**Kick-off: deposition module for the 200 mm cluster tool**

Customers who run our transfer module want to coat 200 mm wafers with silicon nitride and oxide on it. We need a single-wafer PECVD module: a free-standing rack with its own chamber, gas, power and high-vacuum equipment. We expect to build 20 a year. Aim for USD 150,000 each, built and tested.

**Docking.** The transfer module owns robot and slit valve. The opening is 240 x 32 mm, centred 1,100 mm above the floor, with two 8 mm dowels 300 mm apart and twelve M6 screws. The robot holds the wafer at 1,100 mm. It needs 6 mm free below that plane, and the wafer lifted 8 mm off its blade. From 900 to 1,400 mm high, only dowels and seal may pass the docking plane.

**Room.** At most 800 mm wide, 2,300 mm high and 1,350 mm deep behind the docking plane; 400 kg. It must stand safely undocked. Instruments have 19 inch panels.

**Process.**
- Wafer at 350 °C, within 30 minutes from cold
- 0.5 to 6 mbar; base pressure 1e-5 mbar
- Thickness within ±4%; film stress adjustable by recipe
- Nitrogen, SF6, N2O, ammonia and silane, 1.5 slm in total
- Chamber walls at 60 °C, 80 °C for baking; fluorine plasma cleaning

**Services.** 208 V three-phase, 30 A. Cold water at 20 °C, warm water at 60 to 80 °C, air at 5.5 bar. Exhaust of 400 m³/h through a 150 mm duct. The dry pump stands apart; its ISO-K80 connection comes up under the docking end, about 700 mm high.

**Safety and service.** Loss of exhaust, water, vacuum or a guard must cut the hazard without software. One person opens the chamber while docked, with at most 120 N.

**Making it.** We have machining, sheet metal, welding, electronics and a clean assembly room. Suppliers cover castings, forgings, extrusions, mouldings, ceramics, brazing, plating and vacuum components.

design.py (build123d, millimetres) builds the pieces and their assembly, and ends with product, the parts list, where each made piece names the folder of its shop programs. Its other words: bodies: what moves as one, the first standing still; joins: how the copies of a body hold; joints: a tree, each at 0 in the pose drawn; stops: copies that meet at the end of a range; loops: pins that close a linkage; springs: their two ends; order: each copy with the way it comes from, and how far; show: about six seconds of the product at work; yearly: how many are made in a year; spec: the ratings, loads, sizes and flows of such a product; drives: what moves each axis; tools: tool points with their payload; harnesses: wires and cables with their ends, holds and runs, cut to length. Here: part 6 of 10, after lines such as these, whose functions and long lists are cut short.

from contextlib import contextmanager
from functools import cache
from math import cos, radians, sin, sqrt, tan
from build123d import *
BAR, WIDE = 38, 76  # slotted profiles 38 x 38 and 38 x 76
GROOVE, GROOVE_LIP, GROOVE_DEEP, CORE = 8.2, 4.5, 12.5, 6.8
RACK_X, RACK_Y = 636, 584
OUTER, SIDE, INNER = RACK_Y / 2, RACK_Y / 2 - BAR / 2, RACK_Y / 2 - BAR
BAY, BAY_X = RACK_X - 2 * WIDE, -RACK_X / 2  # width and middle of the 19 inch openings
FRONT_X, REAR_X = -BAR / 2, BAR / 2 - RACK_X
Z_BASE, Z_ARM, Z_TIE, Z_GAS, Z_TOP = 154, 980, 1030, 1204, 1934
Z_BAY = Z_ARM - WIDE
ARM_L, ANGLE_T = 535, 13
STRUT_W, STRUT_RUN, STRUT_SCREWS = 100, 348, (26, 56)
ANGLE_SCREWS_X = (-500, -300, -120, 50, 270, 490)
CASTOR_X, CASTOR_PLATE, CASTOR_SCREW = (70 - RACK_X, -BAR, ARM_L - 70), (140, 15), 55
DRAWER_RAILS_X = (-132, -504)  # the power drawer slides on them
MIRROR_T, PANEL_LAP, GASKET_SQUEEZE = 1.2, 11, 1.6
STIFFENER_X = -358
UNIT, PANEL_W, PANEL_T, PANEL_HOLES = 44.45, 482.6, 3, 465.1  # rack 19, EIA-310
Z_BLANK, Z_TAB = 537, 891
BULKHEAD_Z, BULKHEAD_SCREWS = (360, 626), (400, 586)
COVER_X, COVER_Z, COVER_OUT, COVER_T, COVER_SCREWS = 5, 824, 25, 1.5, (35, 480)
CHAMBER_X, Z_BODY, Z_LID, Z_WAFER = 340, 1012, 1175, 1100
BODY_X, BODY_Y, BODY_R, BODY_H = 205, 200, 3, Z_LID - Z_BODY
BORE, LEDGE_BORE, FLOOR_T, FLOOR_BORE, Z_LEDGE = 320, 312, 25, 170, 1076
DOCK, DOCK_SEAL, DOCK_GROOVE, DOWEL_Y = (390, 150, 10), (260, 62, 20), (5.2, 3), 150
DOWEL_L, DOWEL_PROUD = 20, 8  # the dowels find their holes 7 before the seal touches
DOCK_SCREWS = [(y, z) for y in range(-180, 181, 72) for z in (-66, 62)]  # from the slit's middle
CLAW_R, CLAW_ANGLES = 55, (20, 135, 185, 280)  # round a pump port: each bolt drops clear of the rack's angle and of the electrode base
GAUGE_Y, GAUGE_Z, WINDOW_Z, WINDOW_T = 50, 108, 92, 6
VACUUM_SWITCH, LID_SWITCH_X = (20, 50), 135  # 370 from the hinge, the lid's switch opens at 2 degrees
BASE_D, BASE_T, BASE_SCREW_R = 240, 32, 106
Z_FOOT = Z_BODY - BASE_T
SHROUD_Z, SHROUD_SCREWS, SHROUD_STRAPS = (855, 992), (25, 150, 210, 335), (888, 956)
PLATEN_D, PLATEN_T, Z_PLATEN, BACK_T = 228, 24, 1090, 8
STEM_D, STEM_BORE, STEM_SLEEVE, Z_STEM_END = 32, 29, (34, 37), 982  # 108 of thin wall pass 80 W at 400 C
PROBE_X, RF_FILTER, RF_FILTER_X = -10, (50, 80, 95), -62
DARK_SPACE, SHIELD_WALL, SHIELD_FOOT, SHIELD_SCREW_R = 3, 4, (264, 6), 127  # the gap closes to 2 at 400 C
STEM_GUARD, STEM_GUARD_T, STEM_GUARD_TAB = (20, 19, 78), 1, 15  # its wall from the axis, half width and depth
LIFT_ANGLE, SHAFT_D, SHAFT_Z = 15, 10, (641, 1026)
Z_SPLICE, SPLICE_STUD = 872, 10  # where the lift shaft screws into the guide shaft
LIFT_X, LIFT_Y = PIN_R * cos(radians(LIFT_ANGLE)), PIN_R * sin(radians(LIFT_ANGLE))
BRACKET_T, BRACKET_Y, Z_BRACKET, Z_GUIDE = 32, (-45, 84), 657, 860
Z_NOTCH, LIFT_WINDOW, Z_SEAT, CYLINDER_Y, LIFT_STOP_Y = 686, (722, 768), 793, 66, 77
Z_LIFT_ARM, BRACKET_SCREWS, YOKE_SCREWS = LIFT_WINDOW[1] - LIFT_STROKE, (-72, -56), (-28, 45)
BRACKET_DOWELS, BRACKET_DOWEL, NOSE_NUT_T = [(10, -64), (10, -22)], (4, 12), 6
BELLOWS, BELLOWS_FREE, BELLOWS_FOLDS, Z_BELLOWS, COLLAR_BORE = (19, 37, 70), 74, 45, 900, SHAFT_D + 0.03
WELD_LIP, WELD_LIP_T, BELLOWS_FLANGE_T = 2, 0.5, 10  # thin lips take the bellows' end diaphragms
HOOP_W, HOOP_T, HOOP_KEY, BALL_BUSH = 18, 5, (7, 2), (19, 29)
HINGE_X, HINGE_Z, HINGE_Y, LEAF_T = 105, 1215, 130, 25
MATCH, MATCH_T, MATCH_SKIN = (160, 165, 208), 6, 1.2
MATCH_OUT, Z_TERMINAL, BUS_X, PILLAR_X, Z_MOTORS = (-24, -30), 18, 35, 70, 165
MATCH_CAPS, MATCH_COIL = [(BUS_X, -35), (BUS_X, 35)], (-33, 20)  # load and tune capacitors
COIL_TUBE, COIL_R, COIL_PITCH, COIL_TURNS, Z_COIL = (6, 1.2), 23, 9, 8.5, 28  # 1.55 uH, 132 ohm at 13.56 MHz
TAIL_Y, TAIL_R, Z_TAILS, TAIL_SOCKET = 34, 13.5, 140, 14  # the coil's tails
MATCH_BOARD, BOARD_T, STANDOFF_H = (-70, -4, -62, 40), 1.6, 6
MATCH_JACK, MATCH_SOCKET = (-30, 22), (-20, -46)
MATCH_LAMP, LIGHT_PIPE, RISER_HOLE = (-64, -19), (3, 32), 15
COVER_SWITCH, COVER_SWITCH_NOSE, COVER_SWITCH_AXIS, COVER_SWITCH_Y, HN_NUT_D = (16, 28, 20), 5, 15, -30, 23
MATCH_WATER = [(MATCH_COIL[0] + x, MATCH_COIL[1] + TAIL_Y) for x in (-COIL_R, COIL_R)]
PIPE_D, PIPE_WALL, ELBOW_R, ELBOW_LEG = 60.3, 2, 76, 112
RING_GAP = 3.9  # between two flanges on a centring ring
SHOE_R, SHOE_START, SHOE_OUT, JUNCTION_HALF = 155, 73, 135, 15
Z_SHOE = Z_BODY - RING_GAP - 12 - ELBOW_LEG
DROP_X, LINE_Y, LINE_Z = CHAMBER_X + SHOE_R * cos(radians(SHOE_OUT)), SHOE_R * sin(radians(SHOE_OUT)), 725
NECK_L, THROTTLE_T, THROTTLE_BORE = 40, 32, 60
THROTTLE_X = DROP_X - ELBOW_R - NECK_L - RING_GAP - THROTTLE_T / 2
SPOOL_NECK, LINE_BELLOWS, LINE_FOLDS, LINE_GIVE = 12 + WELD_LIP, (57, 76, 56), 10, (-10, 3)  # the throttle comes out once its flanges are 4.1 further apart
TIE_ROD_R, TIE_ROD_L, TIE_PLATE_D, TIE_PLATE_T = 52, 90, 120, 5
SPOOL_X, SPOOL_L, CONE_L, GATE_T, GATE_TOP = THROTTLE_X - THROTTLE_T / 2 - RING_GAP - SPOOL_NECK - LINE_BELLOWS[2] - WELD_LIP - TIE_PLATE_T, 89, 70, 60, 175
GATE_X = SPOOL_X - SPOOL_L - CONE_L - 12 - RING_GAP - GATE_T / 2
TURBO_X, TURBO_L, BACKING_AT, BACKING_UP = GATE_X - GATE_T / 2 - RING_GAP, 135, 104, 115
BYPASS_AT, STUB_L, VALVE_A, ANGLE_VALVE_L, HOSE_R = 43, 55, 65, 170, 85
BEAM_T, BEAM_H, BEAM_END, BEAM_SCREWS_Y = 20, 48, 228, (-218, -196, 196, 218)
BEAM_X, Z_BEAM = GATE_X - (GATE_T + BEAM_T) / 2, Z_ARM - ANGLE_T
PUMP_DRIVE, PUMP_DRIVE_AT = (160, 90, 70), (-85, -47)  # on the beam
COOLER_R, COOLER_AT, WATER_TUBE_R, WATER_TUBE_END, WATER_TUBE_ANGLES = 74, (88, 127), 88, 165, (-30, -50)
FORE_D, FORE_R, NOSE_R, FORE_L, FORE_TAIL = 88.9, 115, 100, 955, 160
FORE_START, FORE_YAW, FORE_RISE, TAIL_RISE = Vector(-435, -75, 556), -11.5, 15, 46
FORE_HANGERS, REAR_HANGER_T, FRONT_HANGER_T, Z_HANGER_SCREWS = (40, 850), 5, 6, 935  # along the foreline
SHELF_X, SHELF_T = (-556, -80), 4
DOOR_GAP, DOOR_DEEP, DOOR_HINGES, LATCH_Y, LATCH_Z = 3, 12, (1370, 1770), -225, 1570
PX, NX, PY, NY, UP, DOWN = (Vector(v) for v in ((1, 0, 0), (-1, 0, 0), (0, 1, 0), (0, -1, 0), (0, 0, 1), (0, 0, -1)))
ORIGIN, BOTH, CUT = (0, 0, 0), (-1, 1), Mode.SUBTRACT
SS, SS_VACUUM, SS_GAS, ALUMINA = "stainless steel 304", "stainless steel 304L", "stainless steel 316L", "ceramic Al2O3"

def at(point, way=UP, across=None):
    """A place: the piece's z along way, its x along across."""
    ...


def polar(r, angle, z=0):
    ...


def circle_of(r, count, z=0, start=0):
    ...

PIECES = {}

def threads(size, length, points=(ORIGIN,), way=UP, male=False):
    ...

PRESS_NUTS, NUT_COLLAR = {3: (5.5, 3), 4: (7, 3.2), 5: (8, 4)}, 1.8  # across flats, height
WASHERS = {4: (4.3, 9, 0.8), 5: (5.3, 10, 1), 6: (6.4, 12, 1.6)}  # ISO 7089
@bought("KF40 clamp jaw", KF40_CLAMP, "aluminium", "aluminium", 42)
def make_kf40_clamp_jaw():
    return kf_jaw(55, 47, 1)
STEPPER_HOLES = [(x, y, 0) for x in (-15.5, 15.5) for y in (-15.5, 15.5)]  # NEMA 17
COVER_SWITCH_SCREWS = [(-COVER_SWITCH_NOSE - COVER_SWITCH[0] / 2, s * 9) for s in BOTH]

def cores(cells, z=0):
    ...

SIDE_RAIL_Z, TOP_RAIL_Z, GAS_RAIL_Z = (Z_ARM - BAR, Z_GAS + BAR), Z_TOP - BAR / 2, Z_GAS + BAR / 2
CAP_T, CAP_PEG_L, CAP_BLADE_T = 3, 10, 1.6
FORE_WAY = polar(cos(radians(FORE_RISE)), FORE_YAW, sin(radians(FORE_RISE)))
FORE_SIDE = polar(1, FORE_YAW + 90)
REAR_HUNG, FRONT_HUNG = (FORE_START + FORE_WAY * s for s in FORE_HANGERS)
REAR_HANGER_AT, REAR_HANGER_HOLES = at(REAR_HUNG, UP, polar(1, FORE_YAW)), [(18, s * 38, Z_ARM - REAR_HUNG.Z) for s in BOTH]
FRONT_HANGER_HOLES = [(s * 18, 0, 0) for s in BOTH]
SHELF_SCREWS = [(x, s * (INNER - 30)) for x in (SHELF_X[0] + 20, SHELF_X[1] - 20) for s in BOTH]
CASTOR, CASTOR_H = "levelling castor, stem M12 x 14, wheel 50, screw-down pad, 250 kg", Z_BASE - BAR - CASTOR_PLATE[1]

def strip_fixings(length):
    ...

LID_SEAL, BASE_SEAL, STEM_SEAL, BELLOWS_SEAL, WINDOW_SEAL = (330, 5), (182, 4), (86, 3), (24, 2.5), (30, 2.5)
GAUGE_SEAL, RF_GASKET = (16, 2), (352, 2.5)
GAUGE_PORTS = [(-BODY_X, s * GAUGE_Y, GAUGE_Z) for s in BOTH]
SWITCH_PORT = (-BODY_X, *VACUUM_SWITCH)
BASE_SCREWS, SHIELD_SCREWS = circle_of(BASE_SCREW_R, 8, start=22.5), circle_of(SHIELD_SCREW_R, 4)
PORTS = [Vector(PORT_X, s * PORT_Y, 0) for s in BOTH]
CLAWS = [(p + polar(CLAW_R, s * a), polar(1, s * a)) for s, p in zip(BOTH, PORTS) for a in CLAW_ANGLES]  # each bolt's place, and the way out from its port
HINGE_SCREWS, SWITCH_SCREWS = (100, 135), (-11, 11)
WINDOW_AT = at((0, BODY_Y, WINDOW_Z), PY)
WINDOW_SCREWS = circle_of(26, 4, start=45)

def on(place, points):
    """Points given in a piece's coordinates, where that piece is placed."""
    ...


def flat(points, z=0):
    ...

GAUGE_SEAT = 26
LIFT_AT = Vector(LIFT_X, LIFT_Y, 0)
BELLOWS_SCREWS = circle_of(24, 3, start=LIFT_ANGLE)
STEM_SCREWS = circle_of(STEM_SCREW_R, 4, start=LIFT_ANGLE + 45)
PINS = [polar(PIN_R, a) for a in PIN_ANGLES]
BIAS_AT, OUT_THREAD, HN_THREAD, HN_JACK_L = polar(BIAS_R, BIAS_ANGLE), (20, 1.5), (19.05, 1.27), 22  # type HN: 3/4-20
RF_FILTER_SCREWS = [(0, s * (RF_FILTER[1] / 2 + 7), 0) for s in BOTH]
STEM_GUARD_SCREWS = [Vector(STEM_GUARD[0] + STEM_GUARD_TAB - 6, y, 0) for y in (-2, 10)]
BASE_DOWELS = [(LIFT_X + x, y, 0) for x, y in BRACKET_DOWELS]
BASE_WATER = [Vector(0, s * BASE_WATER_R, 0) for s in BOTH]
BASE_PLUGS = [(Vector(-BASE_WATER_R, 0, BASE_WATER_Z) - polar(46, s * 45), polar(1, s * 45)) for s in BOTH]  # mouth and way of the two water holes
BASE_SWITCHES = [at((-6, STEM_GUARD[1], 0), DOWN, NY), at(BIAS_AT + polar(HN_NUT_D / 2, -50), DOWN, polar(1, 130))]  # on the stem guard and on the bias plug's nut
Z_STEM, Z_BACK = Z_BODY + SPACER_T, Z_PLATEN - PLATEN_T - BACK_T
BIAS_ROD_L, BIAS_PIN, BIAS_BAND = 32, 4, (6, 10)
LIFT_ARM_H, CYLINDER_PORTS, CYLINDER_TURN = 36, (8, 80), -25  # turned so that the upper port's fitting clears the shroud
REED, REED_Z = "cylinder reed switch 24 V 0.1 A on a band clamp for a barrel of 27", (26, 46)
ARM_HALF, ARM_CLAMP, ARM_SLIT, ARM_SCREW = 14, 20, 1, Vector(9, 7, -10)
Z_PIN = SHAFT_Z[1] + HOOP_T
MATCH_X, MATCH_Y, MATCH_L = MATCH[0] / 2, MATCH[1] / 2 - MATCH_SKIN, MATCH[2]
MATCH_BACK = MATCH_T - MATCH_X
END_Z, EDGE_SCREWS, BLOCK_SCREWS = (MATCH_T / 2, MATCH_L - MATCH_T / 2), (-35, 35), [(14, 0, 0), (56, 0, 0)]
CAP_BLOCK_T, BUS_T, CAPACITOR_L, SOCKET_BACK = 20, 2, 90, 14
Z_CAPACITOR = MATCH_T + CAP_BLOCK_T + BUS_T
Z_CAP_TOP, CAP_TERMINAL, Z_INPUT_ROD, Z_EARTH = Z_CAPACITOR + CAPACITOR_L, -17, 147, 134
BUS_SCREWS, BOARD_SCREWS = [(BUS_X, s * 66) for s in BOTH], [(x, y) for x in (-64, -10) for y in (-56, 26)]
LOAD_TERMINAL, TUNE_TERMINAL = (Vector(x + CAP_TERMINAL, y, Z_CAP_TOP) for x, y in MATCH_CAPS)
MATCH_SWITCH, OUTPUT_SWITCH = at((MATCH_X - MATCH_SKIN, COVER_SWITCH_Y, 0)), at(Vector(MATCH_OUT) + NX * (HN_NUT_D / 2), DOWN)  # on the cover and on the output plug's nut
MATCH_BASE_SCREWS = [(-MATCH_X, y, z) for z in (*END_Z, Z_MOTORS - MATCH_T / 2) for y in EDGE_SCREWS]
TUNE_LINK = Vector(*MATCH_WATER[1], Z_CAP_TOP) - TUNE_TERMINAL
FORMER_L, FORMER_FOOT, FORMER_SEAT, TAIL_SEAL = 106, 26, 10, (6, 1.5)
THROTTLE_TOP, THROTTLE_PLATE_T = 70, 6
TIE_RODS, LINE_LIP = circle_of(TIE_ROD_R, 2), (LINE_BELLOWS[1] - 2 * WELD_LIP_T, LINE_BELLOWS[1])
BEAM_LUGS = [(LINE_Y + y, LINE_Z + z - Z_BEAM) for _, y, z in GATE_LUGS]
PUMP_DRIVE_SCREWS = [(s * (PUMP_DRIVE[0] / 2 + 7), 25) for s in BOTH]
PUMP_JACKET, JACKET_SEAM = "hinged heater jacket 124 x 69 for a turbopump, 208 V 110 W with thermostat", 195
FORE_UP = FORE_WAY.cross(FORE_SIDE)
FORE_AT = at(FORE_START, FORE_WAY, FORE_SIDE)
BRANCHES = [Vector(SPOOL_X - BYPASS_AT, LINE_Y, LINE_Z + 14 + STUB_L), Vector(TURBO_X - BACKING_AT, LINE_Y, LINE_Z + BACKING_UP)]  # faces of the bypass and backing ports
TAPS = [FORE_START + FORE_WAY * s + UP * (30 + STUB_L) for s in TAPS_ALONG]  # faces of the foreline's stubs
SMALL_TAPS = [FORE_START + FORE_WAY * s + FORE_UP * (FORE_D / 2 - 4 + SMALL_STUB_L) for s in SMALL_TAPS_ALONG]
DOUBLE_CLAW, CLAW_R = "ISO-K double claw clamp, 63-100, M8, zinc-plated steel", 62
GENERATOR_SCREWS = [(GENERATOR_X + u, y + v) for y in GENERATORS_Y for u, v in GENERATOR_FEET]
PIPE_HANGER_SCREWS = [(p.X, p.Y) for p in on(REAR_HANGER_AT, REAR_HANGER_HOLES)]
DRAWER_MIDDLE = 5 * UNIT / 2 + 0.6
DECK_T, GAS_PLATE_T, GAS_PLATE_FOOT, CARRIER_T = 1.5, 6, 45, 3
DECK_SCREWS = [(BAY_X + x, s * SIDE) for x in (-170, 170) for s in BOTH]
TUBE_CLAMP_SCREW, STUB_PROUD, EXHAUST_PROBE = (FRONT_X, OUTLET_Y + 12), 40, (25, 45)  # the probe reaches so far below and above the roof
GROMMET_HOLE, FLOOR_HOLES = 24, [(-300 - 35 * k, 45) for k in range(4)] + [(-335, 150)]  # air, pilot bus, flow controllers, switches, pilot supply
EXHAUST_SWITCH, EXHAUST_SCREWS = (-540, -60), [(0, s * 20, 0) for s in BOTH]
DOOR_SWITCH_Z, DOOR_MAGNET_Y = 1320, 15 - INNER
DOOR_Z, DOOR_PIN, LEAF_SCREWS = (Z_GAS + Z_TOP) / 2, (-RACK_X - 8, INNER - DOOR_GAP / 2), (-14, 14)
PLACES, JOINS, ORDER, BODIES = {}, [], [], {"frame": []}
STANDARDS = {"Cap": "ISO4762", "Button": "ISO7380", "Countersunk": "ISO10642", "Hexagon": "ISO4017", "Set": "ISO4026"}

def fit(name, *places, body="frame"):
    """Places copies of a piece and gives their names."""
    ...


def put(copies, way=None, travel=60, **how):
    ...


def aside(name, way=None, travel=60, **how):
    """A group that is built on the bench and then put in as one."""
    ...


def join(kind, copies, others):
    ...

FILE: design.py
def washers(d, points, out, travel, body):
    """Gives the points on their faces."""
    PIECES[f"Washer M{d}"] = {"bought": f"ISO7089 M{d}", "material": SS, "finish": "stainless"}
    put(fit(f"Washer M{d}", *[at(p, out) for p in points], body=body), out, travel)
    return [Vector(p) + out * WASHERS[d][2] for p in points]


def screws(kind, d, length, points, out, body="frame", clear=4, then=None, washer=False, vented=False):
    """Screws that stand clear by so much before they go in; then is the way by which they get there."""
    if washer:
        points = washers(d, points, out, length + clear, body)
    name, piece = f"{kind} screw M{d}x{length}", {"bought": f"{STANDARDS[kind]} M{d}x{length}", "material": SS, "finish": "stainless"}
    if vented:
        name = f"Vented {kind.lower()} screw M{d}x{length}"
        piece |= {"bought": f"centre-vented socket {kind.lower()} screw M{d} x {length}, vacuum cleaned", "material": SS_GAS, "threads": threads(d, length, way=DOWN, male=True)}
    PIECES[name] = piece
    copies = fit(name, *[at(p, out) for p in points], body=body)
    return put(copies, path=[list(out * (length + clear)), list(then)]) if then else put(copies, out, length + clear)


def nuts(d, points, out, *then, body="frame", way=None):
    PIECES[f"Nut M{d}"] = {"bought": f"ISO4032 M{d}", "material": SS, "finish": "stainless"}
    return put(fit(f"Nut M{d}", *[at(p, out) for p in points], body=body), path=[list(move) for move in (way or out * 70, *then)])


def press_nuts(d, points, out, sheets):
    """On the far side of a sheet that is too thin for a thread: the screw draws them into their seats."""
    name, high = f"Press nut M{d}", PRESS_NUTS[d][1]
    PIECES[name] = {"bought": f"press-in nut M{d} with knurled collar, steel", "material": "mild steel S235", "finish": "zinc steel", "threads": threads(d, high + NUT_COLLAR, [DOWN * NUT_COLLAR])}
    return join("press", put(fit(name, *[at(p, out) for p in points]), out, 10), sheets)


def slot_nuts(d, points, out, along, travel):
    """Nuts under points on a profile's face, slid in along the groove."""
    name = f"Slot nut M{d}"
    PIECES[name] = {"bought": f"T-slot nut for profile, slot 8, M{d}, steel", "material": "mild steel S235", "finish": "zinc steel", "grams": 13, "threads": threads(d, 7.6, [(0, 0, 1.2)], DOWN)}
    return put(fit(name, *[at(Vector(p) - out * GROOVE_LIP, out, along) for p in points]), along, travel)


def o_ring(size, point, out=UP, body="frame", sunk=0.26, folded_in=False):
    name = "Seal ring {}x{}".format(*size)
    PIECES[name] = {"bought": "ORING {}x{}".format(*size), "material": "rubber FKM"}
    seal = fit(name, at(Vector(point) - out * (sunk * size[1]), out), body=body)
    return put(seal, in_place="opened") if folded_in else put(seal, out, 15)  # "opened": folded, it springs open in an inside groove


def centring(size, face, out, *then):
    """Centring ring and its O-ring on a flange's face."""
    sold_as = f"vacuum centring ring {size} with FKM O-ring"
    PIECES[f"{size} ring"] = {"bought": sold_as, "material": SS, "finish": "stainless"}
    PIECES[f"{size} seal"] = {"bought": sold_as, "material": "rubber FKM", "finish": "black rubber"}
    middle = at(Vector(face) + out * (RING_GAP / 2), out)
    copies = fit(f"{size} ring", middle) + fit(f"{size} seal", middle)
    if size.startswith("ISO"):
        PIECES[f"{size} outer ring"] = {"bought": sold_as, "material": "aluminium", "finish": "aluminium"}
        copies += fit(f"{size} outer ring", middle)
    return put(copies, path=[list(move) for move in (out * 15, *then)])


def kf_joint(size, face, out, lugs, sides, ways=((), ())):
    """The two jaws close from either side; ways are the moves by which each gets there."""
    place = at(Vector(face) + out * (RING_GAP / 2), out, lugs)
    for s, jaw, way in zip(BOTH, ("bolt jaw", "jaw"), ways):
        join("clamp", sides, put(fit(f"{size} clamp {jaw}", place), path=[list(move) for move in (out.cross(lugs) * (28 * s), *way)]))


def cover_switch(place, body="frame"):
    out = Plane(place).z_dir
    put(fit("Cover switch", place, body=body), out, 25)
    screws("Cap", 3, 25, on(place, flat(COVER_SWITCH_SCREWS, COVER_SWITCH[2])), out, body)


def member(name, cells, length, start, way, across, ends=(0, 1)):
    """A profile with the button screws in its cores; their heads slide into the next profile's groove."""
    place = at(start, way, across)
    copies = put(fit(name, place), UP)
    for end in ends:
        screws("Button", 8, 25, on(place, cores(cells, (-GROOVE_LIP, length + GROOVE_LIP)[end])), way * (2 * end - 1))
    return copies


def mirror_panel(name, place, travel):
    with aside(f"{name.lower()} panel {len(PLACES.get(name + ' panel', [])) + 1}", UP, travel):
        sheet = put(fit(f"{name} panel", place))
        put(fit(f"{name} gasket", place), in_place="wound")  # a strip that is pushed over the sheet's edge all round
    return sheet


POST_FACES = ((-WIDE, NX), (WIDE - RACK_X, PX))  # the faces that bound the 19 inch openings
Z_CONTROLLER, FRAME_EARTH = (Z_ARM + Z_GAS) / 2, (-103, -SIDE, Z_BASE)
LONG_STRIP_Z = {-1: Z_BLANK - UNIT / 2, 1: Z_BASE + DRAWER_MIDDLE + 5 * UNIT}


def strip_points(x, s, middle, length):
    return [(x, s * SIDE, middle + z) for z in strip_fixings(length)]


def stick_mounts(*holders):
    """The tie mounts that these copies still lack."""
    for mount, (holder, _, out, _) in zip(MOUNTS, TIE_MOUNTS):
        if MOUNTS_WAIT_FOR.get(holder, holder) in holders and [mount, holder, "glue"] not in JOINS:
            join("glue", put([mount], out, 25), [holder])


def build_frame():
    z, long = Z_BASE - BAR / 2, RACK_X + ARM_L
    runners = fit("Runner", *[at((-RACK_X, s * SIDE, z), PX, PY) for s in BOTH])
    put(runners[:1])
    for k, x in enumerate((-BAR, *DRAWER_RAILS_X, BAR - RACK_X), 1):
        name, cells = ("Cross rail", 1) if x in DRAWER_RAILS_X else ("Wide cross rail", 2)
        with aside(f"base rail {k}", NX, x + RACK_X + WIDE):
            member(name, cells, 2 * INNER, (x, -INNER, z), PY, PX)
    put(runners[1:], PX, RACK_X + 20)
    for name, x in (("Front post", -BAR), ("Rear post", BAR - RACK_X)):
        for s in BOTH:
            with aside(f"{name.lower()} {'far' if s > 0 else 'near'}", NX, x + RACK_X + WIDE):
                member(name, 2, Z_TOP - Z_BASE, (x, s * SIDE, Z_BASE), UP, PX, [0])
        if name == "Front post":
            slot_nuts(6, [FRAME_EARTH], UP, NX, RACK_X)
    spots = [Vector(x, s * SIDE, CASTOR_H) for x in CASTOR_X for s in BOTH]
    holes = [p + PX * (s * CASTOR_SCREW) for p in spots for s in BOTH]
    slot_nuts(8, [p + UP * CASTOR_PLATE[1] for p in holes], DOWN, PX, long)
    put(fit("Castor plate", *map(at, spots)), DOWN, 20)
    screws("Button", 8, 20, [p + UP * (CASTOR_PLATE[1] - 8) for p in holes], DOWN)
    for p in spots:
        place = at(p, UP, PX if p.X < 0 else NX)
        put(fit("Castor", place) + fit("Castor pad", place), DOWN, 20)
    join("press", put(fit("Runner cap", *[at((ARM_L, s * SIDE, z), PX) for s in BOTH]), PX, 20), runners)

    # nuts, rails and panels slide down the posts, the lowest first
    for s in BOTH:
        slot_nuts(6, [(FRONT_X, s * INNER, z) for z in BULKHEAD_SCREWS], NY * s, UP, Z_TOP)
        slot_nuts(8, [(x, s * INNER, Z_ARM - BAR) for x in (FRONT_X, FRONT_X - BAR)], NY * s, UP, Z_TOP - Z_BAY)
    slot_nuts(8, [(0, s * SIDE, Z_BAY - STRUT_RUN + d) for s in BOTH for d in STRUT_SCREWS], PX, UP, Z_TOP)
    slot_nuts(6, [(-RACK_X, SIDE, z + u) for z in DOOR_HINGES for u in LEAF_SCREWS], NX, UP, Z_TOP - Z_GAS)
    for x, out in POST_FACES:
        slot_nuts(6, [p for s in BOTH for p in strip_points(x, s, LONG_STRIP_Z[s], 15 * UNIT) + strip_points(x, s, Z_TAB, 0)], out, UP, Z_TOP)
    for s in BOTH:
        with aside(f"middle rail {'far' if s > 0 else 'near'}", UP, Z_TOP - Z_BAY + 10):
            member("Wide side rail", 2, BAY, (WIDE - RACK_X, s * SIDE, SIDE_RAIL_Z[0]), PX, UP)
            slot_nuts(8, [(x, s * INNER, Z_BAY + BAR / 2) for x in ANGLE_SCREWS_X if x < 0], NY * s, PX, BAY)
    for x, out in POST_FACES:
        slot_nuts(6, [p for s in BOTH for p in strip_points(x, s, Z_CONTROLLER, 5 * UNIT)], out, UP, Z_TOP - Z_ARM)
    with aside("chamber tie", UP, Z_TOP - Z_ARM):
        member("Wide cross rail", 2, 2 * INNER, (FRONT_X, -INNER, Z_TIE), PY, UP)
    mirror_panel("Rear", at((REAR_X, 0, (Z_BASE + Z_GAS) / 2), PX, PY), Z_TOP)
    with aside("gas box base", UP, Z_TOP - Z_GAS + 10):
        for s in BOTH:
            member("Wide side rail", 2, BAY, (WIDE - RACK_X, s * SIDE, SIDE_RAIL_Z[1]), PX, UP)
            slot_nuts(6, [(x, y, Z_GAS) for x, y in DECK_SCREWS if y * s > 0], DOWN, PX, BAY)
        floor = put(fit("Gas box floor", at((BAY_X, 0, Z_GAS - DECK_T))), DOWN, 30)
        screws("Button", 6, 12, flat(DECK_SCREWS, Z_GAS - DECK_T), DOWN)
        join("snap", put(fit("Grommet", *map(at, flat(FLOOR_HOLES, Z_GAS - DECK_T))), UP, 15), floor)
        put(fit("Exhaust switch", at((*EXHAUST_SWITCH, Z_GAS))), UP, 15)
        screws("Button", 4, 8, on(Pos(*EXHAUST_SWITCH, Z_GAS - DECK_T), EXHAUST_SCREWS), DOWN)
    for name, x in (("front", FRONT_X), ("rear", REAR_X)):
        with aside(f"gas box rail {name}", UP, Z_TOP - Z_GAS + 10):
            member("Cross rail", 1, 2 * INNER, (x, -INNER, GAS_RAIL_Z), PY, PX)
            if name == "front":
                slot_nuts(6, flat([TUBE_CLAMP_SCREW], Z_GAS), DOWN, NY, INNER)
    slot_nuts(4, [(REAR_X, -INNER, DOOR_SWITCH_Z + u) for u in SWITCH_SCREWS], PY, UP, Z_TOP - Z_GAS)
    mirror_panel("Front", at((FRONT_X, 0, DOOR_Z), PX, PY), Z_TOP - Z_GAS)
    for s in BOTH:
        z = DOOR_Z + BAR / 2
        sheet = mirror_panel("Side", at((BAY_X, s * SIDE, z), PY * s), Z_TOP - Z_GAS)
        join("glue", put(fit("Panel stiffener", at((STIFFENER_X, s * (SIDE + MIRROR_T / 2), z), PY * s)), PY * s, 30), sheet)  # acrylic foam tape
        with aside(f"top rail {'far' if s > 0 else 'near'}", UP):
            member("Top side rail", 1, BAY, (WIDE - RACK_X, s * SIDE, TOP_RAIL_Z), PX, UP)
            slot_nuts(6, [(x, y, Z_TOP) for x, y in DECK_SCREWS if y * s > 0], UP, PX, BAY)
    for name, x in (("front", FRONT_X), ("rear", REAR_X)):
        with aside(f"top rail {name}", UP):
            member("Cross rail", 1, 2 * INNER, (x, -INNER, TOP_RAIL_Z), PY, PX)


def build_arms():
    for s, name in zip(BOTH, ("Near", "Far")):
        row, inside = Z_BAY + BAR / 2, s * (INNER - ANGLE_T)
        put(fit(f"{name} angle", at((0, s * INNER, Z_ARM))), PX, RACK_X)
        screws("Button", 8, 25, [(x, inside, row) for x in ANGLE_SCREWS_X if x < 0] + [(x, inside, Z_ARM - BAR) for x in (FRONT_X, FRONT_X - BAR)], NY * s)
        with aside(f"{name.lower()} arm", PY * s):
            arm = put(fit("Arm", at((0, s * SIDE, Z_ARM - BAR), PX, UP)))
            slot_nuts(8, [(x, s * INNER, row) for x in ANGLE_SCREWS_X if x > 0], NY * s, PX, ARM_L)
            slot_nuts(8, [(STRUT_RUN - d, s * SIDE, Z_BAY) for d in STRUT_SCREWS], DOWN, PX, ARM_L)
            slot_nuts(6, [(x, s * SIDE, Z_ARM) for x in COVER_SCREWS], UP, PX, ARM_L)
            join("press", put(fit("Arm cap", at((ARM_L - CAP_T, s * SIDE, Z_ARM - BAR), PX, UP)), PX, 20), arm)
        screws("Button", 8, 25, [(x, inside, row) for x in ANGLE_SCREWS_X if x > 0], NY * s)
        put(fit("Strut", at((STRUT_RUN / 2, s * SIDE, Z_BAY - STRUT_RUN / 2), NY, PX + UP)), PY * s)
        screws("Button", 8, 25, [(ANGLE_T, s * SIDE, Z_BAY - STRUT_RUN + d) for d in STRUT_SCREWS], PX)
        screws("Button", 8, 25, [(STRUT_RUN - d, s * SIDE, Z_BAY - ANGLE_T) for d in STRUT_SCREWS], DOWN, clear=60)


def close_small_tap(number, name):
    face = SMALL_TAPS[number - 1]
    centring("KF16", face, FORE_UP, FORE_WAY * 60)
    unit = put(fit(name, at(face + FORE_UP * RING_GAP, FORE_UP)), path=[list(FORE_UP * 8), list(FORE_WAY * 60)])
    kf_joint("KF16", face, FORE_UP, FORE_WAY, unit + [f"KF16 stub-{number}"])


def build_foreline():
    tail_way = FORE_SIDE * cos(radians(TAIL_RISE)) + FORE_UP * sin(radians(TAIL_RISE))
    tail, nose = FORE_START + (tail_way - FORE_WAY) * FORE_R, FORE_START + FORE_WAY * FORE_L
    seat = at((FRONT_HUNG.X, ANGLE_T - INNER, Z_HANGER_SCREWS))
    with aside("foreline", path=[[0, 8, 0], [1200, 0, 0]]):  # TIG welded
        tube = put(fit("Foreline tube", FORE_AT))
        join("weld", put(fit("KF40 stub", *[at(p, DOWN) for p in TAPS]), UP), tube)
        join("weld", put(fit("KF16 stub", *[at(p, -FORE_UP) for p in SMALL_TAPS]), FORE_UP), tube)
        elbow = join("weld", put(fit("Foreline elbow", at(FORE_START, -FORE_WAY, tail_way)), -FORE_WAY), tube)
        short = join("weld", put(fit("Foreline tail", at(tail, tail_way)), tail_way), elbow)
        spare_end = at(tail + tail_way * (FORE_TAIL + 12), -tail_way)
        flange = join("weld", put(fit("Foreline flange", spare_end), tail_way), short)
        down = join("weld", put(fit("Foreline bend", at(nose, FORE_WAY, -FORE_UP)), FORE_WAY), tube)
        join("weld", put(fit("Foreline flange", at(nose - FORE_UP * NOSE_R + polar(NOSE_R, FORE_YAW, -12))), DOWN), down)
        join("weld", put(fit("Rear pipe hanger", REAR_HANGER_AT) + fit("Front pipe hanger", seat), UP), tube)
        centring("ISO80", spare_end.position, tail_way)
        middle = at(spare_end.position + tail_way * (RING_GAP / 2), tail_way)
        blank = put(fit("Foreline blank", middle * Pos(0, 0, RING_GAP / 2)), tail_way, 20)  # the pump takes the nose; the blank can change ends
        claws = [middle * Rot(0, 0, a) * Pos(CLAW_R, 0, 0) for a in range(45, 360, 90)]
        for claw in claws:
            join("clamp", put(fit("Claw jaw", claw), path=[list(tail_way * -5), list(Plane(claw).x_dir * 40)]), flange)
        join("clamp", put(fit("Claw bolt jaw", *claws), tail_way, 50), blank)
        close_small_tap(2, "KF16 blank")
    screws("Button", 6, 16, on(seat * Pos(0, FRONT_HANGER_T, 0), FRONT_HANGER_HOLES), PY)


def line(x, up=0):
    return Vector(x, LINE_Y, LINE_Z + up)


def flange_bolts(x, out, r, count, length=30):
    for seat in on(at(line(x), out), circle_of(r, count, 12, 180 / count)):
        screws("Hexagon", 8, length, [seat], out)


def build_throttle():
    housing = put(fit("Throttle body", at(line(THROTTLE_X))))
    for z in (-42, 32, 46):
        join("press", put(fit("Throttle bush", at(line(THROTTLE_X, z))), UP, 130), housing)
        if z == 32:
            o_ring((7.5, 2.5), line(THROTTLE_X, 44), sunk=0)  # with PFPE vacuum grease
    motor = at(line(THROTTLE_X, THROTTLE_TOP + THROTTLE_PLATE_T), DOWN, PX)
    with aside("throttle drive", UP, 130):
        put(fit("Stepper case", motor) + fit("Stepper shaft", motor, body="throttle"))
        put(fit("Throttle plate", at(line(THROTTLE_X, THROTTLE_TOP))), DOWN, 30)
        screws("Button", 3, 8, on(at(line(THROTTLE_X, THROTTLE_TOP + 2)), STEPPER_HOLES), DOWN)
        put(fit("Throttle shaft", at(line(THROTTLE_X)), body="throttle"), DOWN, 20)
        screws("Set", 4, 10, [line(THROTTLE_X + 12, 66)], PX, "throttle")  # with threadlocker
    screws("Cap", 5, 16, [line(THROTTLE_X, THROTTLE_TOP + THROTTLE_PLATE_T) + PY * (s * 32) for s in BOTH], UP)
    put(fit("Throttle disc", at(line(THROTTLE_X - 1), PX), body="throttle"), PX, 30)
    put(fit("Spring washer", *[at(line(THROTTLE_X + 1, s * 15), PX) for s in BOTH], body="throttle"), PX, 10)
    screws("Button", 3, 6, [line(THROTTLE_X + 2, s * 15) for s in BOTH], PX, "throttle")


TURBO_AT, PUMP_DRIVE_PLACE = at(line(TURBO_X), NX), at((BEAM_X + BEAM_T / 2, PUMP_DRIVE_AT[0], Z_BEAM + PUMP_DRIVE_AT[1]), PX)


def build_pump_line():
    inlet, outlet = THROTTLE_X - THROTTLE_T / 2 - RING_GAP, GATE_X + GATE_T / 2 + RING_GAP
    with aside("pump line", PX, 1000):
        face, ears = at(line(inlet), NX), at(line(SPOOL_X + TIE_PLATE_T), NX)
        neck = put(fit("Bellows neck", face))
        bellows = join("weld", put(fit("Line bellows", face * Pos(0, 0, SPOOL_NECK)), NX), neck)
        put(fit("Tie rod", *[face * Pos(p + UP * 2) for p in TIE_RODS]), NX, 20)
        for seat, out in ((face * Pos(0, 0, 12), NX), (ears, PX)):
            nuts(6, on(seat, TIE_RODS), out, way=NX * TIE_ROD_L)
        plate = join("weld", put(fit("Tie plate", ears), NX), bellows)
        nuts(6, on(ears * Pos(0, 0, TIE_PLATE_T), TIE_RODS), NX)
        tube = join("weld", put(fit("Spool tube", at(line(SPOOL_X), NX)), NX), plate)
        stub = join("weld", put(fit("KF40 stub", at(BRANCHES[0], DOWN)), UP), tube)
        cone = join("weld", put(fit("Reducer", at(line(SPOOL_X - SPOOL_L), NX)), NX), tube)
        join("weld", put(fit("Gate flange", at(line(outlet), PX)), NX), cone)
        centring("ISO100", line(outlet), NX)
        gate = at(line(GATE_X))
        put(fit("Gate valve body", gate) + fit("Gate valve cylinder", gate) + fit("Gate valve gate", gate, body="gate"), NX)
        flange_bolts(outlet, PX, 72.5, 8, 35)
        centring("ISO100", line(GATE_X - GATE_T / 2), NX)
        pump = fit("Turbopump", TURBO_AT)
        put(pump + fit("Pump water tube", *[TURBO_AT * Rot(0, 0, a) for a in WATER_TUBE_ANGLES]), NX)
        flange_bolts(TURBO_X, NX, 72.5, 8, 35)
        seam = Plane(TURBO_AT * Rot(0, 0, JACKET_SEAM))
        shells = join("clamp", [put(fit(name, TURBO_AT), seam.y_dir * s, 140)[0] for s, name in zip(BOTH, ("Pump jacket flap", "Pump jacket"))], pump)
        put(fit("Jacket buckle", TURBO_AT), seam.x_dir, 15)
        join("clamp", shells, put(fit("Jacket band", at(line(TURBO_X - 57), NX)), in_place="wound"))
        centring("ISO63", line(inlet), PX)
        with aside("throttle valve", PX):
            build_throttle()
        flange_bolts(inlet, NX, 55, 4)
        centring("ISO63", line(THROTTLE_X + THROTTLE_T / 2), PX)
        put(fit("Pump beam", at((BEAM_X, 0, Z_BEAM))), NX, 20)
        screws("Hexagon", 8, 35, [(BEAM_X - BEAM_T / 2, y, Z_BEAM + z) for y, z in BEAM_LUGS], NX)  # tightened once the line is bolted to the chamber
        put(fit("Pump controller", PUMP_DRIVE_PLACE), PX, 20)
        screws("Button", 5, 12, on(PUMP_DRIVE_PLACE, flat(PUMP_DRIVE_SCREWS, 3)), PX)
        for face, port, toward in zip(BRANCHES, stub + pump, (PY, NY)):
            centring("KF40", face, UP)
            valve = put(fit("Angle valve", at(face + Vector(0, -VALVE_A, RING_GAP + VALVE_A), PY, DOWN)), UP)
            put(fit("Air elbow", PLACES["Angle valve"][-1] * at((0, 0, ANGLE_VALVE_L), UP, toward)), PY, 10)
            kf_joint("KF40", face, UP, PY, [port] + valve)
    for s in BOTH:
        screws("Cap", 8, 60, [(BEAM_X, y, Z_BEAM - BEAM_H) for y in BEAM_SCREWS_Y if y * s > 0], DOWN, clear=25, then=PY * (s * 120))
    for k, name in enumerate(("Bypass hose", "Backing hose")):
        mouth = BRANCHES[k] + Vector(0, -VALVE_A, RING_GAP + VALVE_A)
        centring("KF40", mouth, NY)
        centring("KF40", TAPS[k], UP, (NX, PX)[k] * 100)
        hose = put(fit(name, at((mouth.X, TAPS[k].Y, mouth.Z - HOSE_R), UP, PY)), in_place="threaded")  # flexed in between its two flanges
        kf_joint("KF40", mouth, NY, UP, hose + [f"Angle valve-{k + 1}"], [[UP * 160]] * 2 if k else [[], [NX * 42, DOWN * 30]])
        kf_joint("KF40", TAPS[k], UP, (NY, PX)[k], hose + [f"KF40 stub-{k + 1}"], [[], [UP * 60, PX * 110]] if k else [[NX * 60], [UP * 130]])
    close_small_tap(1, "Pirani gauge")
    with aside("shelf", path=[[0, 0, 6], [0, RACK_Y, 0]]):
        press_nuts(5, flat(GENERATOR_SCREWS, Z_ARM), DOWN, put(fit("Shelf", at((BAY_X, 0, Z_ARM)))))
    screws("Button", 6, 12, flat(SHELF_SCREWS, Z_ARM + SHELF_T), UP)
    screws("Countersunk", 5, 10, flat(PIPE_HANGER_SCREWS, Z_ARM + SHELF_T), UP)


def axis(z, offset=ORIGIN):
    """A point of the chamber, given from its axis."""
    return Vector(CHAMBER_X, 0, z) + Vector(offset)


def about(z, points):
    return [axis(z, p) for p in points]


CYLINDER_AT = at(axis(Z_SEAT, (LIFT_X, CYLINDER_Y, 0)))
BARREL_AT = CYLINDER_AT * Rot(0, 0, CYLINDER_TURN)


def build_lift():
    reeds = [CYLINDER_AT * Pos(0, 0, z) for z in REED_Z]
    with aside("lift feedthrough", DOWN, 70):  # micro-plasma welded
        shaft = put(fit("Lift shaft", at(axis(Z_SPLICE, LIFT_AT)), body="lift"))
        join("weld", put(fit("Bellows collar", at(axis(Z_BELLOWS, LIFT_AT)), body="lift"), UP, 150), shaft)
        bellows = put(fit("Lift bellows", at(axis(Z_BELLOWS, LIFT_AT))), UP, 150)
        join("weld", put(fit("Bellows flange", at(axis(Z_FOOT - BELLOWS_FLANGE_T, LIFT_AT))), UP, 80), bellows)
        guide = put(fit("Guide shaft", at(axis(SHAFT_Z[0], LIFT_AT)), body="lift"), DOWN, 20)
        o_ring(BELLOWS_SEAL, axis(Z_FOOT, LIFT_AT))
    screws("Cap", 4, 16, about(Z_FOOT - BELLOWS_FLANGE_T + WELD_LIP, [LIFT_AT + p for p in BELLOWS_SCREWS]), DOWN)
    with aside("lift guide", DOWN, 360):
        bracket = put(fit("Lift bracket", at(axis(Z_BRACKET, (LIFT_X, 0, 0)))))
        join("press", put(fit("Bracket dowel", *map(at, about(Z_FOOT - BRACKET_DOWEL[1] / 2, BASE_DOWELS))), UP, 15), bracket)
        for z, way in ((Z_BRACKET, DOWN), (Z_GUIDE - BALL_BUSH[1], UP)):
            join("glue", put(fit("Ball bush", at(axis(z, LIFT_AT))), way, 40), bracket)  # retaining compound: a press would pinch the balls
        screws("Set", 6, 40, [axis(Z_LIFT_ARM - LIFT_ARM_H - 40, (LIFT_X, LIFT_STOP_Y, 0))], DOWN, clear=20)
        nuts(6, [axis(Z_NOTCH, (LIFT_X, LIFT_STOP_Y, 0))], UP, PY * 30)
        put(fit("Lift cylinder", BARREL_AT) + fit("Lift cylinder nut", CYLINDER_AT) + fit("Lift cylinder rod", CYLINDER_AT, body="lift"), UP)
        join("clamp", put(fit("Reed band", *reeds), in_place="wound"), ["Lift cylinder-1"])
        put(fit("Reed switch", *reeds), NX, 15)
        arm = put(fit("Lift arm", at(axis(Z_LIFT_ARM, (LIFT_X, 0, 0))), body="lift"), PX)
        screws("Cap", 6, 16, [axis(Z_LIFT_ARM - 8, (LIFT_X, CYLINDER_Y, 0))], DOWN, "lift", clear=90)  # with threadlocker
    screws("Cap", 6, 25, about(Z_FOOT - 14, [(LIFT_X, y, 0) for y in BRACKET_SCREWS]), DOWN)
    screws("Cap", 5, 20, [axis(Z_LIFT_ARM, ARM_SCREW + PX * LIFT_X)], PX, "lift")
    join("clamp", arm, guide)


def build_manifold():
    rim = Z_BODY - RING_GAP
    for p in PORTS:
        centring("ISO63", axis(Z_BODY, p), DOWN)
    with aside("manifold", DOWN, 400):  # TIG welded in a jig
        junction = put(fit("Manifold junction", at(axis(Z_SHOE, polar(SHOE_R, SHOE_OUT)), UP, polar(1, SHOE_OUT))))
        for s, name, port in zip(BOTH, ("Long manifold bow", "Short manifold bow"), PORTS):
            start = SHOE_OUT - s * JUNCTION_HALF
            onward = polar(1, start - s * 90)
            bow = join("weld", put(fit(name, at(axis(Z_SHOE, polar(SHOE_R, start)), onward, -polar(1, start))), onward, 10), junction)
            back = polar(1, s * (SHOE_START + 90))
            elbow = join("weld", put(fit("Pipe elbow", at(axis(Z_SHOE + ELBOW_R, port), DOWN, back)), -back), bow)
            join("weld", put(fit("Port flange", at(axis(rim, port), DOWN)), UP), elbow)
        drop = join("weld", put(fit("Pipe elbow", at(line(DROP_X, ELBOW_R), DOWN, NX)), DOWN), junction)
        join("weld", put(fit("Neck flange", at(line(DROP_X - ELBOW_R - NECK_L), PX)), NX), drop)
    for seat, out in CLAWS:
        put(fit("Wall claw", at(axis(Z_BODY, seat), DOWN, out)), DOWN, 40)
        screws("Hexagon", 8, 35, [axis(Z_BODY - 23, seat)], DOWN, clear=8)

def build_chamber():
    body = put(fit("Chamber body", at(axis(Z_BODY))))
    with aside("lower electrode", DOWN, 100):
        put(fit("Electrode base", at(axis(Z_FOOT))))
        for mouth, way in BASE_PLUGS:
            put(fit("Port plug", at(axis(Z_FOOT, mouth), -way)), -way, 25)
        put(fit("Hose fitting", *[at(p, DOWN) for p in about(Z_FOOT, BASE_WATER)]), DOWN, 20)
        o_ring(BASE_SEAL, axis(Z_BODY))
        o_ring(STEM_SEAL, axis(Z_BODY))
        put(fit("Screw insulator", *[at(p, DOWN) for p in about(Z_FOOT + 14, STEM_SCREWS)]), DOWN, 40)
        build_lift()
    screws("Cap", 6, 30, about(Z_FOOT + 14, BASE_SCREWS), DOWN)
    put(fit("Speed control", *[BARREL_AT * at((15, 0, z), PX, way) for z, way in zip(CYLINDER_PORTS, (DOWN, DOWN * 2 + NY))]), polar(1, CYLINDER_TURN), 15)
    put(fit("Stem insulator", at(axis(Z_BODY))), UP, BODY_H + 10)
    hoop = put(fit("Lift hoop", at(axis(SHAFT_Z[1])), body="lift"), UP, BODY_H)
    screws("Button", 4, 12, [axis(Z_PIN, LIFT_AT)], UP, "lift", vented=True)
    put(fit("Dark space shield", at(axis(Z_BODY + FLOOR_T))), UP, BODY_H)
    screws("Cap", 4, 16, about(Z_BODY + FLOOR_T + SHIELD_FOOT[1], SHIELD_SCREWS), UP, vented=True)
    with aside("pedestal", UP, 260):
        under = at(axis(Z_PLATEN - PLATEN_T))
        with aside("heated platen"):  # vacuum brazed with foil
            platen = put(fit("Platen", under))
            put(fit("Platen heater", under), DOWN, 20)
            back = join("braze", put(fit("Platen back", under * Pos(0, 0, -BACK_T)), DOWN, 130), platen)
        stem = join("weld", put(fit("Platen stem", at(axis(Z_STEM_END))), DOWN, 130), back)  # both by electron beam, with 4047 filler
        join("weld", put(fit("Stem foot", at(axis(Z_STEM))), DOWN, 130), stem)
        put(fit("Thermocouple", under * Pos(PROBE_X, 0, 0)), DOWN, 70)
        with aside("bias contact", DOWN, 20):
            rod = put(fit("Bias rod", at(axis(Z_STEM, BIAS_AT))))
            join("press", put(fit("Contact band", at(axis(Z_STEM - BIAS_ROD_L, BIAS_AT))), DOWN, 15), rod)
        o_ring(STEM_SEAL, axis(Z_STEM), DOWN)
    screws("Cap", 5, 40, about(Z_FOOT + 11, STEM_SCREWS), DOWN, washer=True)
    put(fit("Screw plug", *[at(p, DOWN) for p in about(Z_FOOT, STEM_SCREWS)]), DOWN, 15)
    put(fit("Bias jack", at(axis(Z_FOOT, BIAS_AT), DOWN)), DOWN, 30)
    for place in BASE_SWITCHES:
        cover_switch(Pos(axis(Z_FOOT)) * place)
    put(fit("HN plug", at(axis(Z_FOOT - HN_JACK_L, BIAS_AT), DOWN)), DOWN, 20)
    case = at(axis(Z_FOOT, PX * RF_FILTER_X))
    put(fit("Heater filter", case), DOWN, 30)
    screws("Cap", 4, 10, on(case * Pos(0, 0, -3), RF_FILTER_SCREWS), DOWN)
    put(fit("Stem guard", at(axis(Z_FOOT))), DOWN, STEM_GUARD[2] + 20)
    screws("Button", 4, 8, about(Z_FOOT - STEM_GUARD_T, STEM_GUARD_SCREWS), DOWN)
    pins = join("rests", put(fit("Lift pin", *map(at, about(Z_PIN, PINS)), body="lift"), UP, 150), hoop)
    join("rests", put(fit("Pumping ring", at(axis(Z_LEDGE))), UP, 120), body)
    join("rests", put(fit("Edge ring", at(axis(Z_PLATEN))), UP, 120), platen)
    join("rests", put(fit("Wafer", at(axis(Z_PLATEN)), body="lift"), UP, 120) * len(pins), pins)  # with the lift down it lies on the platen
    o_ring(LID_SEAL, axis(Z_LID))
    join("glue", put(fit("RF gasket", at(axis(Z_LID - 0.26 * RF_GASKET[1]))), UP, 15), body)  # conductive silicone adhesive
    build_manifold()
    shroud = put(fit("Shroud", at(axis(SHROUD_Z[0]))), DOWN, 370)
    for a in SHROUD_SCREWS:
        screws("Button", 4, 6, [axis(Z_FOOT + 6, polar(BASE_D / 2 + 1, a))], polar(1, a))
    join("glue", put(fit("Shroud strap", *[at(axis(z)) for z in SHROUD_STRAPS]), PX, 20), shroud)
    window = at(axis(Z_BODY)) * WINDOW_AT
    o_ring(WINDOW_SEAL, window.position - PY * WINDOW_T, PY)
    put(fit("Window", window), PY, 20)
    put(fit("Window ring", window), PY, 20)
    screws("Button", 4, 12, on(window * Pos(0, 0, 6), WINDOW_SCREWS), PY)
    dock = at(axis(Z_WAFER, (BODY_X, 0, 0)), PX)
    put(fit("Dock seal", dock * Pos(0, 0, -1)), PX, 15)
    join("press", put(fit("Dock dowel", *[dock * Pos(s * DOWEL_Y, 0, DOWEL_PROUD - DOWEL_L) for s in BOTH]), PX, 25), body)
    put(fit("Dock blank", dock), PX, 20)
    screws("Button", 6, 20, on(dock, flat(DOCK_SCREWS, DOCK[2])), PX)
    put([leaf for s, name in zip(BOTH, ("Near", "Far")) for leaf in fit(f"{name} body leaf", at((HINGE_X, s * HINGE_Y, HINGE_Z), NY))], NX)
    screws("Cap", 8, 35, about(Z_BODY, [(-BODY_X - 20, s * HINGE_Y, z) for s in BOTH for z in HINGE_SCREWS]), NX)
    put(fit("Interlock switch", at(axis(Z_LID - 9, (LID_SWITCH_X, BODY_Y, 0)), PY)), PY, 20)
    screws("Button", 4, 20, about(Z_LID - 9, [(LID_SWITCH_X + u, BODY_Y + 10, 0) for u in SWITCH_SCREWS]), PY)
    o_ring(GAUGE_SEAL, axis(Z_BODY, SWITCH_PORT), NX)
    put(fit("Vacuum switch", at(axis(Z_BODY, SWITCH_PORT), NX)), NX, 20)
    for port, name in zip(about(Z_BODY, GAUGE_PORTS), ("Manometer", "Pirani gauge")):
        face = port + NX * GAUGE_SEAT
        o_ring(GAUGE_SEAL, port, NX)
        stub = put(fit("Gauge stub", at(face, PX)), NX, 20)
        centring("KF16", face, NX)
        kf_joint("KF16", face, NX, DOWN, stub + put(fit(name, at(face + NX * RING_GAP, NX)), NX, 20))


def build_match(name, place, body):
    plane = Plane(place)
    x, y, z = plane.x_dir, plane.y_dir, plane.z_dir

    def here(piece, *points, moving=body):
        return fit(piece, *[place * Pos(p) for p in points], body=moving)

    def fix(kind, d, length, points, out=z, moving=body, **how):
        screws(kind, d, length, on(place, points), out, moving, **how)

    rotors = [f"{name} {job}" for job in ("load", "tune")]
    put(here("Match output end", ORIGIN))
    put(here("Fixed capacitor", (BUS_X, 0, MATCH_T)), z, 20)
    put(here("Capacitor block", UP * MATCH_T), z, 30)
    fix("Cap", 4, 16, [(u, v, MATCH_T + CAP_BLOCK_T - 10) for u, v, _ in BLOCK_SCREWS], washer=True)
    with aside(f"{name} capacitors", z):
        put(here("Capacitor bus", UP * (Z_CAPACITOR - BUS_T)))
        for (u, v), rotor in zip(MATCH_CAPS, rotors):
            put(here("Vacuum capacitor", (u, v, Z_CAPACITOR)) + here("Capacitor shaft", (u, v, Z_CAPACITOR), moving=rotor), z, 20)
        fix("Button", 6, 10, flat(MATCH_CAPS, Z_CAPACITOR - BUS_T), -z)
    fix("Button", 4, 12, flat(BUS_SCREWS, Z_CAPACITOR))
    with aside(f"{name} coil", z, 140):
        with aside(f"{name} winding"):  # "solder" is silver brazing by torch
            coil = put(here("Match coil", (*MATCH_COIL, Z_COIL)))
            join("solder", put(here("Output strap", (*MATCH_OUT, Z_TERMINAL)), -z, 20), coil)
            join("solder", put(fit("Tune strap", place * at(TUNE_TERMINAL, UP, TUNE_LINK), body=body), z, 30), coil)
        join("press", coil, put(here("Coil former", (*MATCH_COIL, MATCH_T)), z, 140))  # the coil grips it by its own spring
    fix("Cap", 4, 16, flat([MATCH_COIL], MATCH_T + FORMER_SEAT), clear=FORMER_L, washer=True)
    put(here("Earth strap", LOAD_TERMINAL), z, 50)
    fix("Button", 4, 8, [p + UP * BUS_T for p in (LOAD_TERMINAL, TUNE_TERMINAL)])
    with aside(f"{name} input lead", z, 140):  # "solder" is silver brazing by torch
        strap = put(here("Input strap", UP * Z_CAPACITOR))
        rod = join("solder", put(here("Input rod", (*MATCH_JACK, Z_INPUT_ROD)), z, 20), strap)
    fix("Button", 4, 10, [(BUS_X, 0, Z_CAPACITOR + BUS_T)])
    for (u, v), rotor in zip(MATCH_CAPS, rotors):
        put(here("Insulating coupling", (u, v, Z_MOTORS - 42), moving=rotor), z, 20)
        fix("Set", 4, 8, [(u + 10.5, v, Z_MOTORS - 35)], x, rotor)  # both set screws of a coupling with threadlocker
    for k, (u, v) in enumerate(MATCH_WATER, 1):
        with aside(f"{name} riser {k}", z, 30):
            put(here("Water riser", (u, v, Z_TAILS - TAIL_SOCKET)))
            o_ring(TAIL_SEAL, *on(place, [(u, v, Z_TAILS - TAIL_SOCKET + 5)]), z, body, sunk=0, folded_in=True)
    put(here("Shelf pillar", (PILLAR_X, 0, MATCH_T)), z, 20)
    with aside(f"{name} motors", z):
        put(here("Motor shelf", UP * (Z_MOTORS - MATCH_T)))
        for (u, v), rotor in zip(MATCH_CAPS, rotors):
            motor = place * at((u, v, Z_MOTORS), DOWN, PX)
            put(fit("Stepper case", motor, body=body) + fit("Stepper shaft", motor, body=rotor), z, 30)
        fix("Button", 3, 10, [(u + a, v + b, Z_MOTORS - MATCH_T) for u, v in MATCH_CAPS for a, b, _ in STEPPER_HOLES], -z)
        put(here("Board standoff", *flat(BOARD_SCREWS, Z_MOTORS)), z, 15)
        with aside(f"{name} board", z, 40):
            board = put(here("Match board", UP * (Z_MOTORS + STANDOFF_H)))
            join("solder", put(here("Current transformer", (*MATCH_JACK, Z_MOTORS + STANDOFF_H + BOARD_T)), z, 15), board)
        fix("Button", 3, 5, flat(BOARD_SCREWS, Z_MOTORS + STANDOFF_H + BOARD_T))
        cover_switch(place * Pos(0, 0, Z_MOTORS) * MATCH_SWITCH, body)
    fix("Button", 4, 12, [(PILLAR_X, 0, Z_MOTORS)])
    for (u, v), rotor in zip(MATCH_CAPS, rotors):
        fix("Set", 4, 8, [(u + 10, v, Z_MOTORS - 11)], x, rotor)
    put(fit("Match base", place * at((-MATCH_X, 0, MATCH_L / 2), PX), body=body), -x, 20)
    fix("Button", 4, 8, [(MATCH_BACK + BUS_T, LOAD_TERMINAL.Y, Z_EARTH)], x, then=y * -60)
    end = put(here("Match input end", UP * (MATCH_L - MATCH_T)), z, 20)
    join("press", put(here("Light pipe", (*MATCH_LAMP, MATCH_L)), z, 40), end)
    fix("Button", 3, 12, MATCH_BASE_SCREWS, -x)
    join("solder", put(here("RF jack", (*MATCH_JACK, MATCH_L)), z, 20), rod)
    put(here("Control socket", (*MATCH_SOCKET, MATCH_L)), z, 20)


def close_match(place, cover, body):
    """The output strap is screwed to its terminal, then the cover goes on."""
    plane = Plane(place)
    screws("Button", 4, 10, on(place, flat([MATCH_OUT], Z_TERMINAL + BUS_T)), plane.z_dir, body, then=plane.y_dir * -60)
    put(fit(cover, place, body=body), plane.x_dir, MATCH[0] + 10)
    for s in BOTH:
        screws("Button", 3, 8, on(place, [(u, s * MATCH[1] / 2, v) for u in EDGE_SCREWS for v in END_Z]), plane.y_dir * s, body)
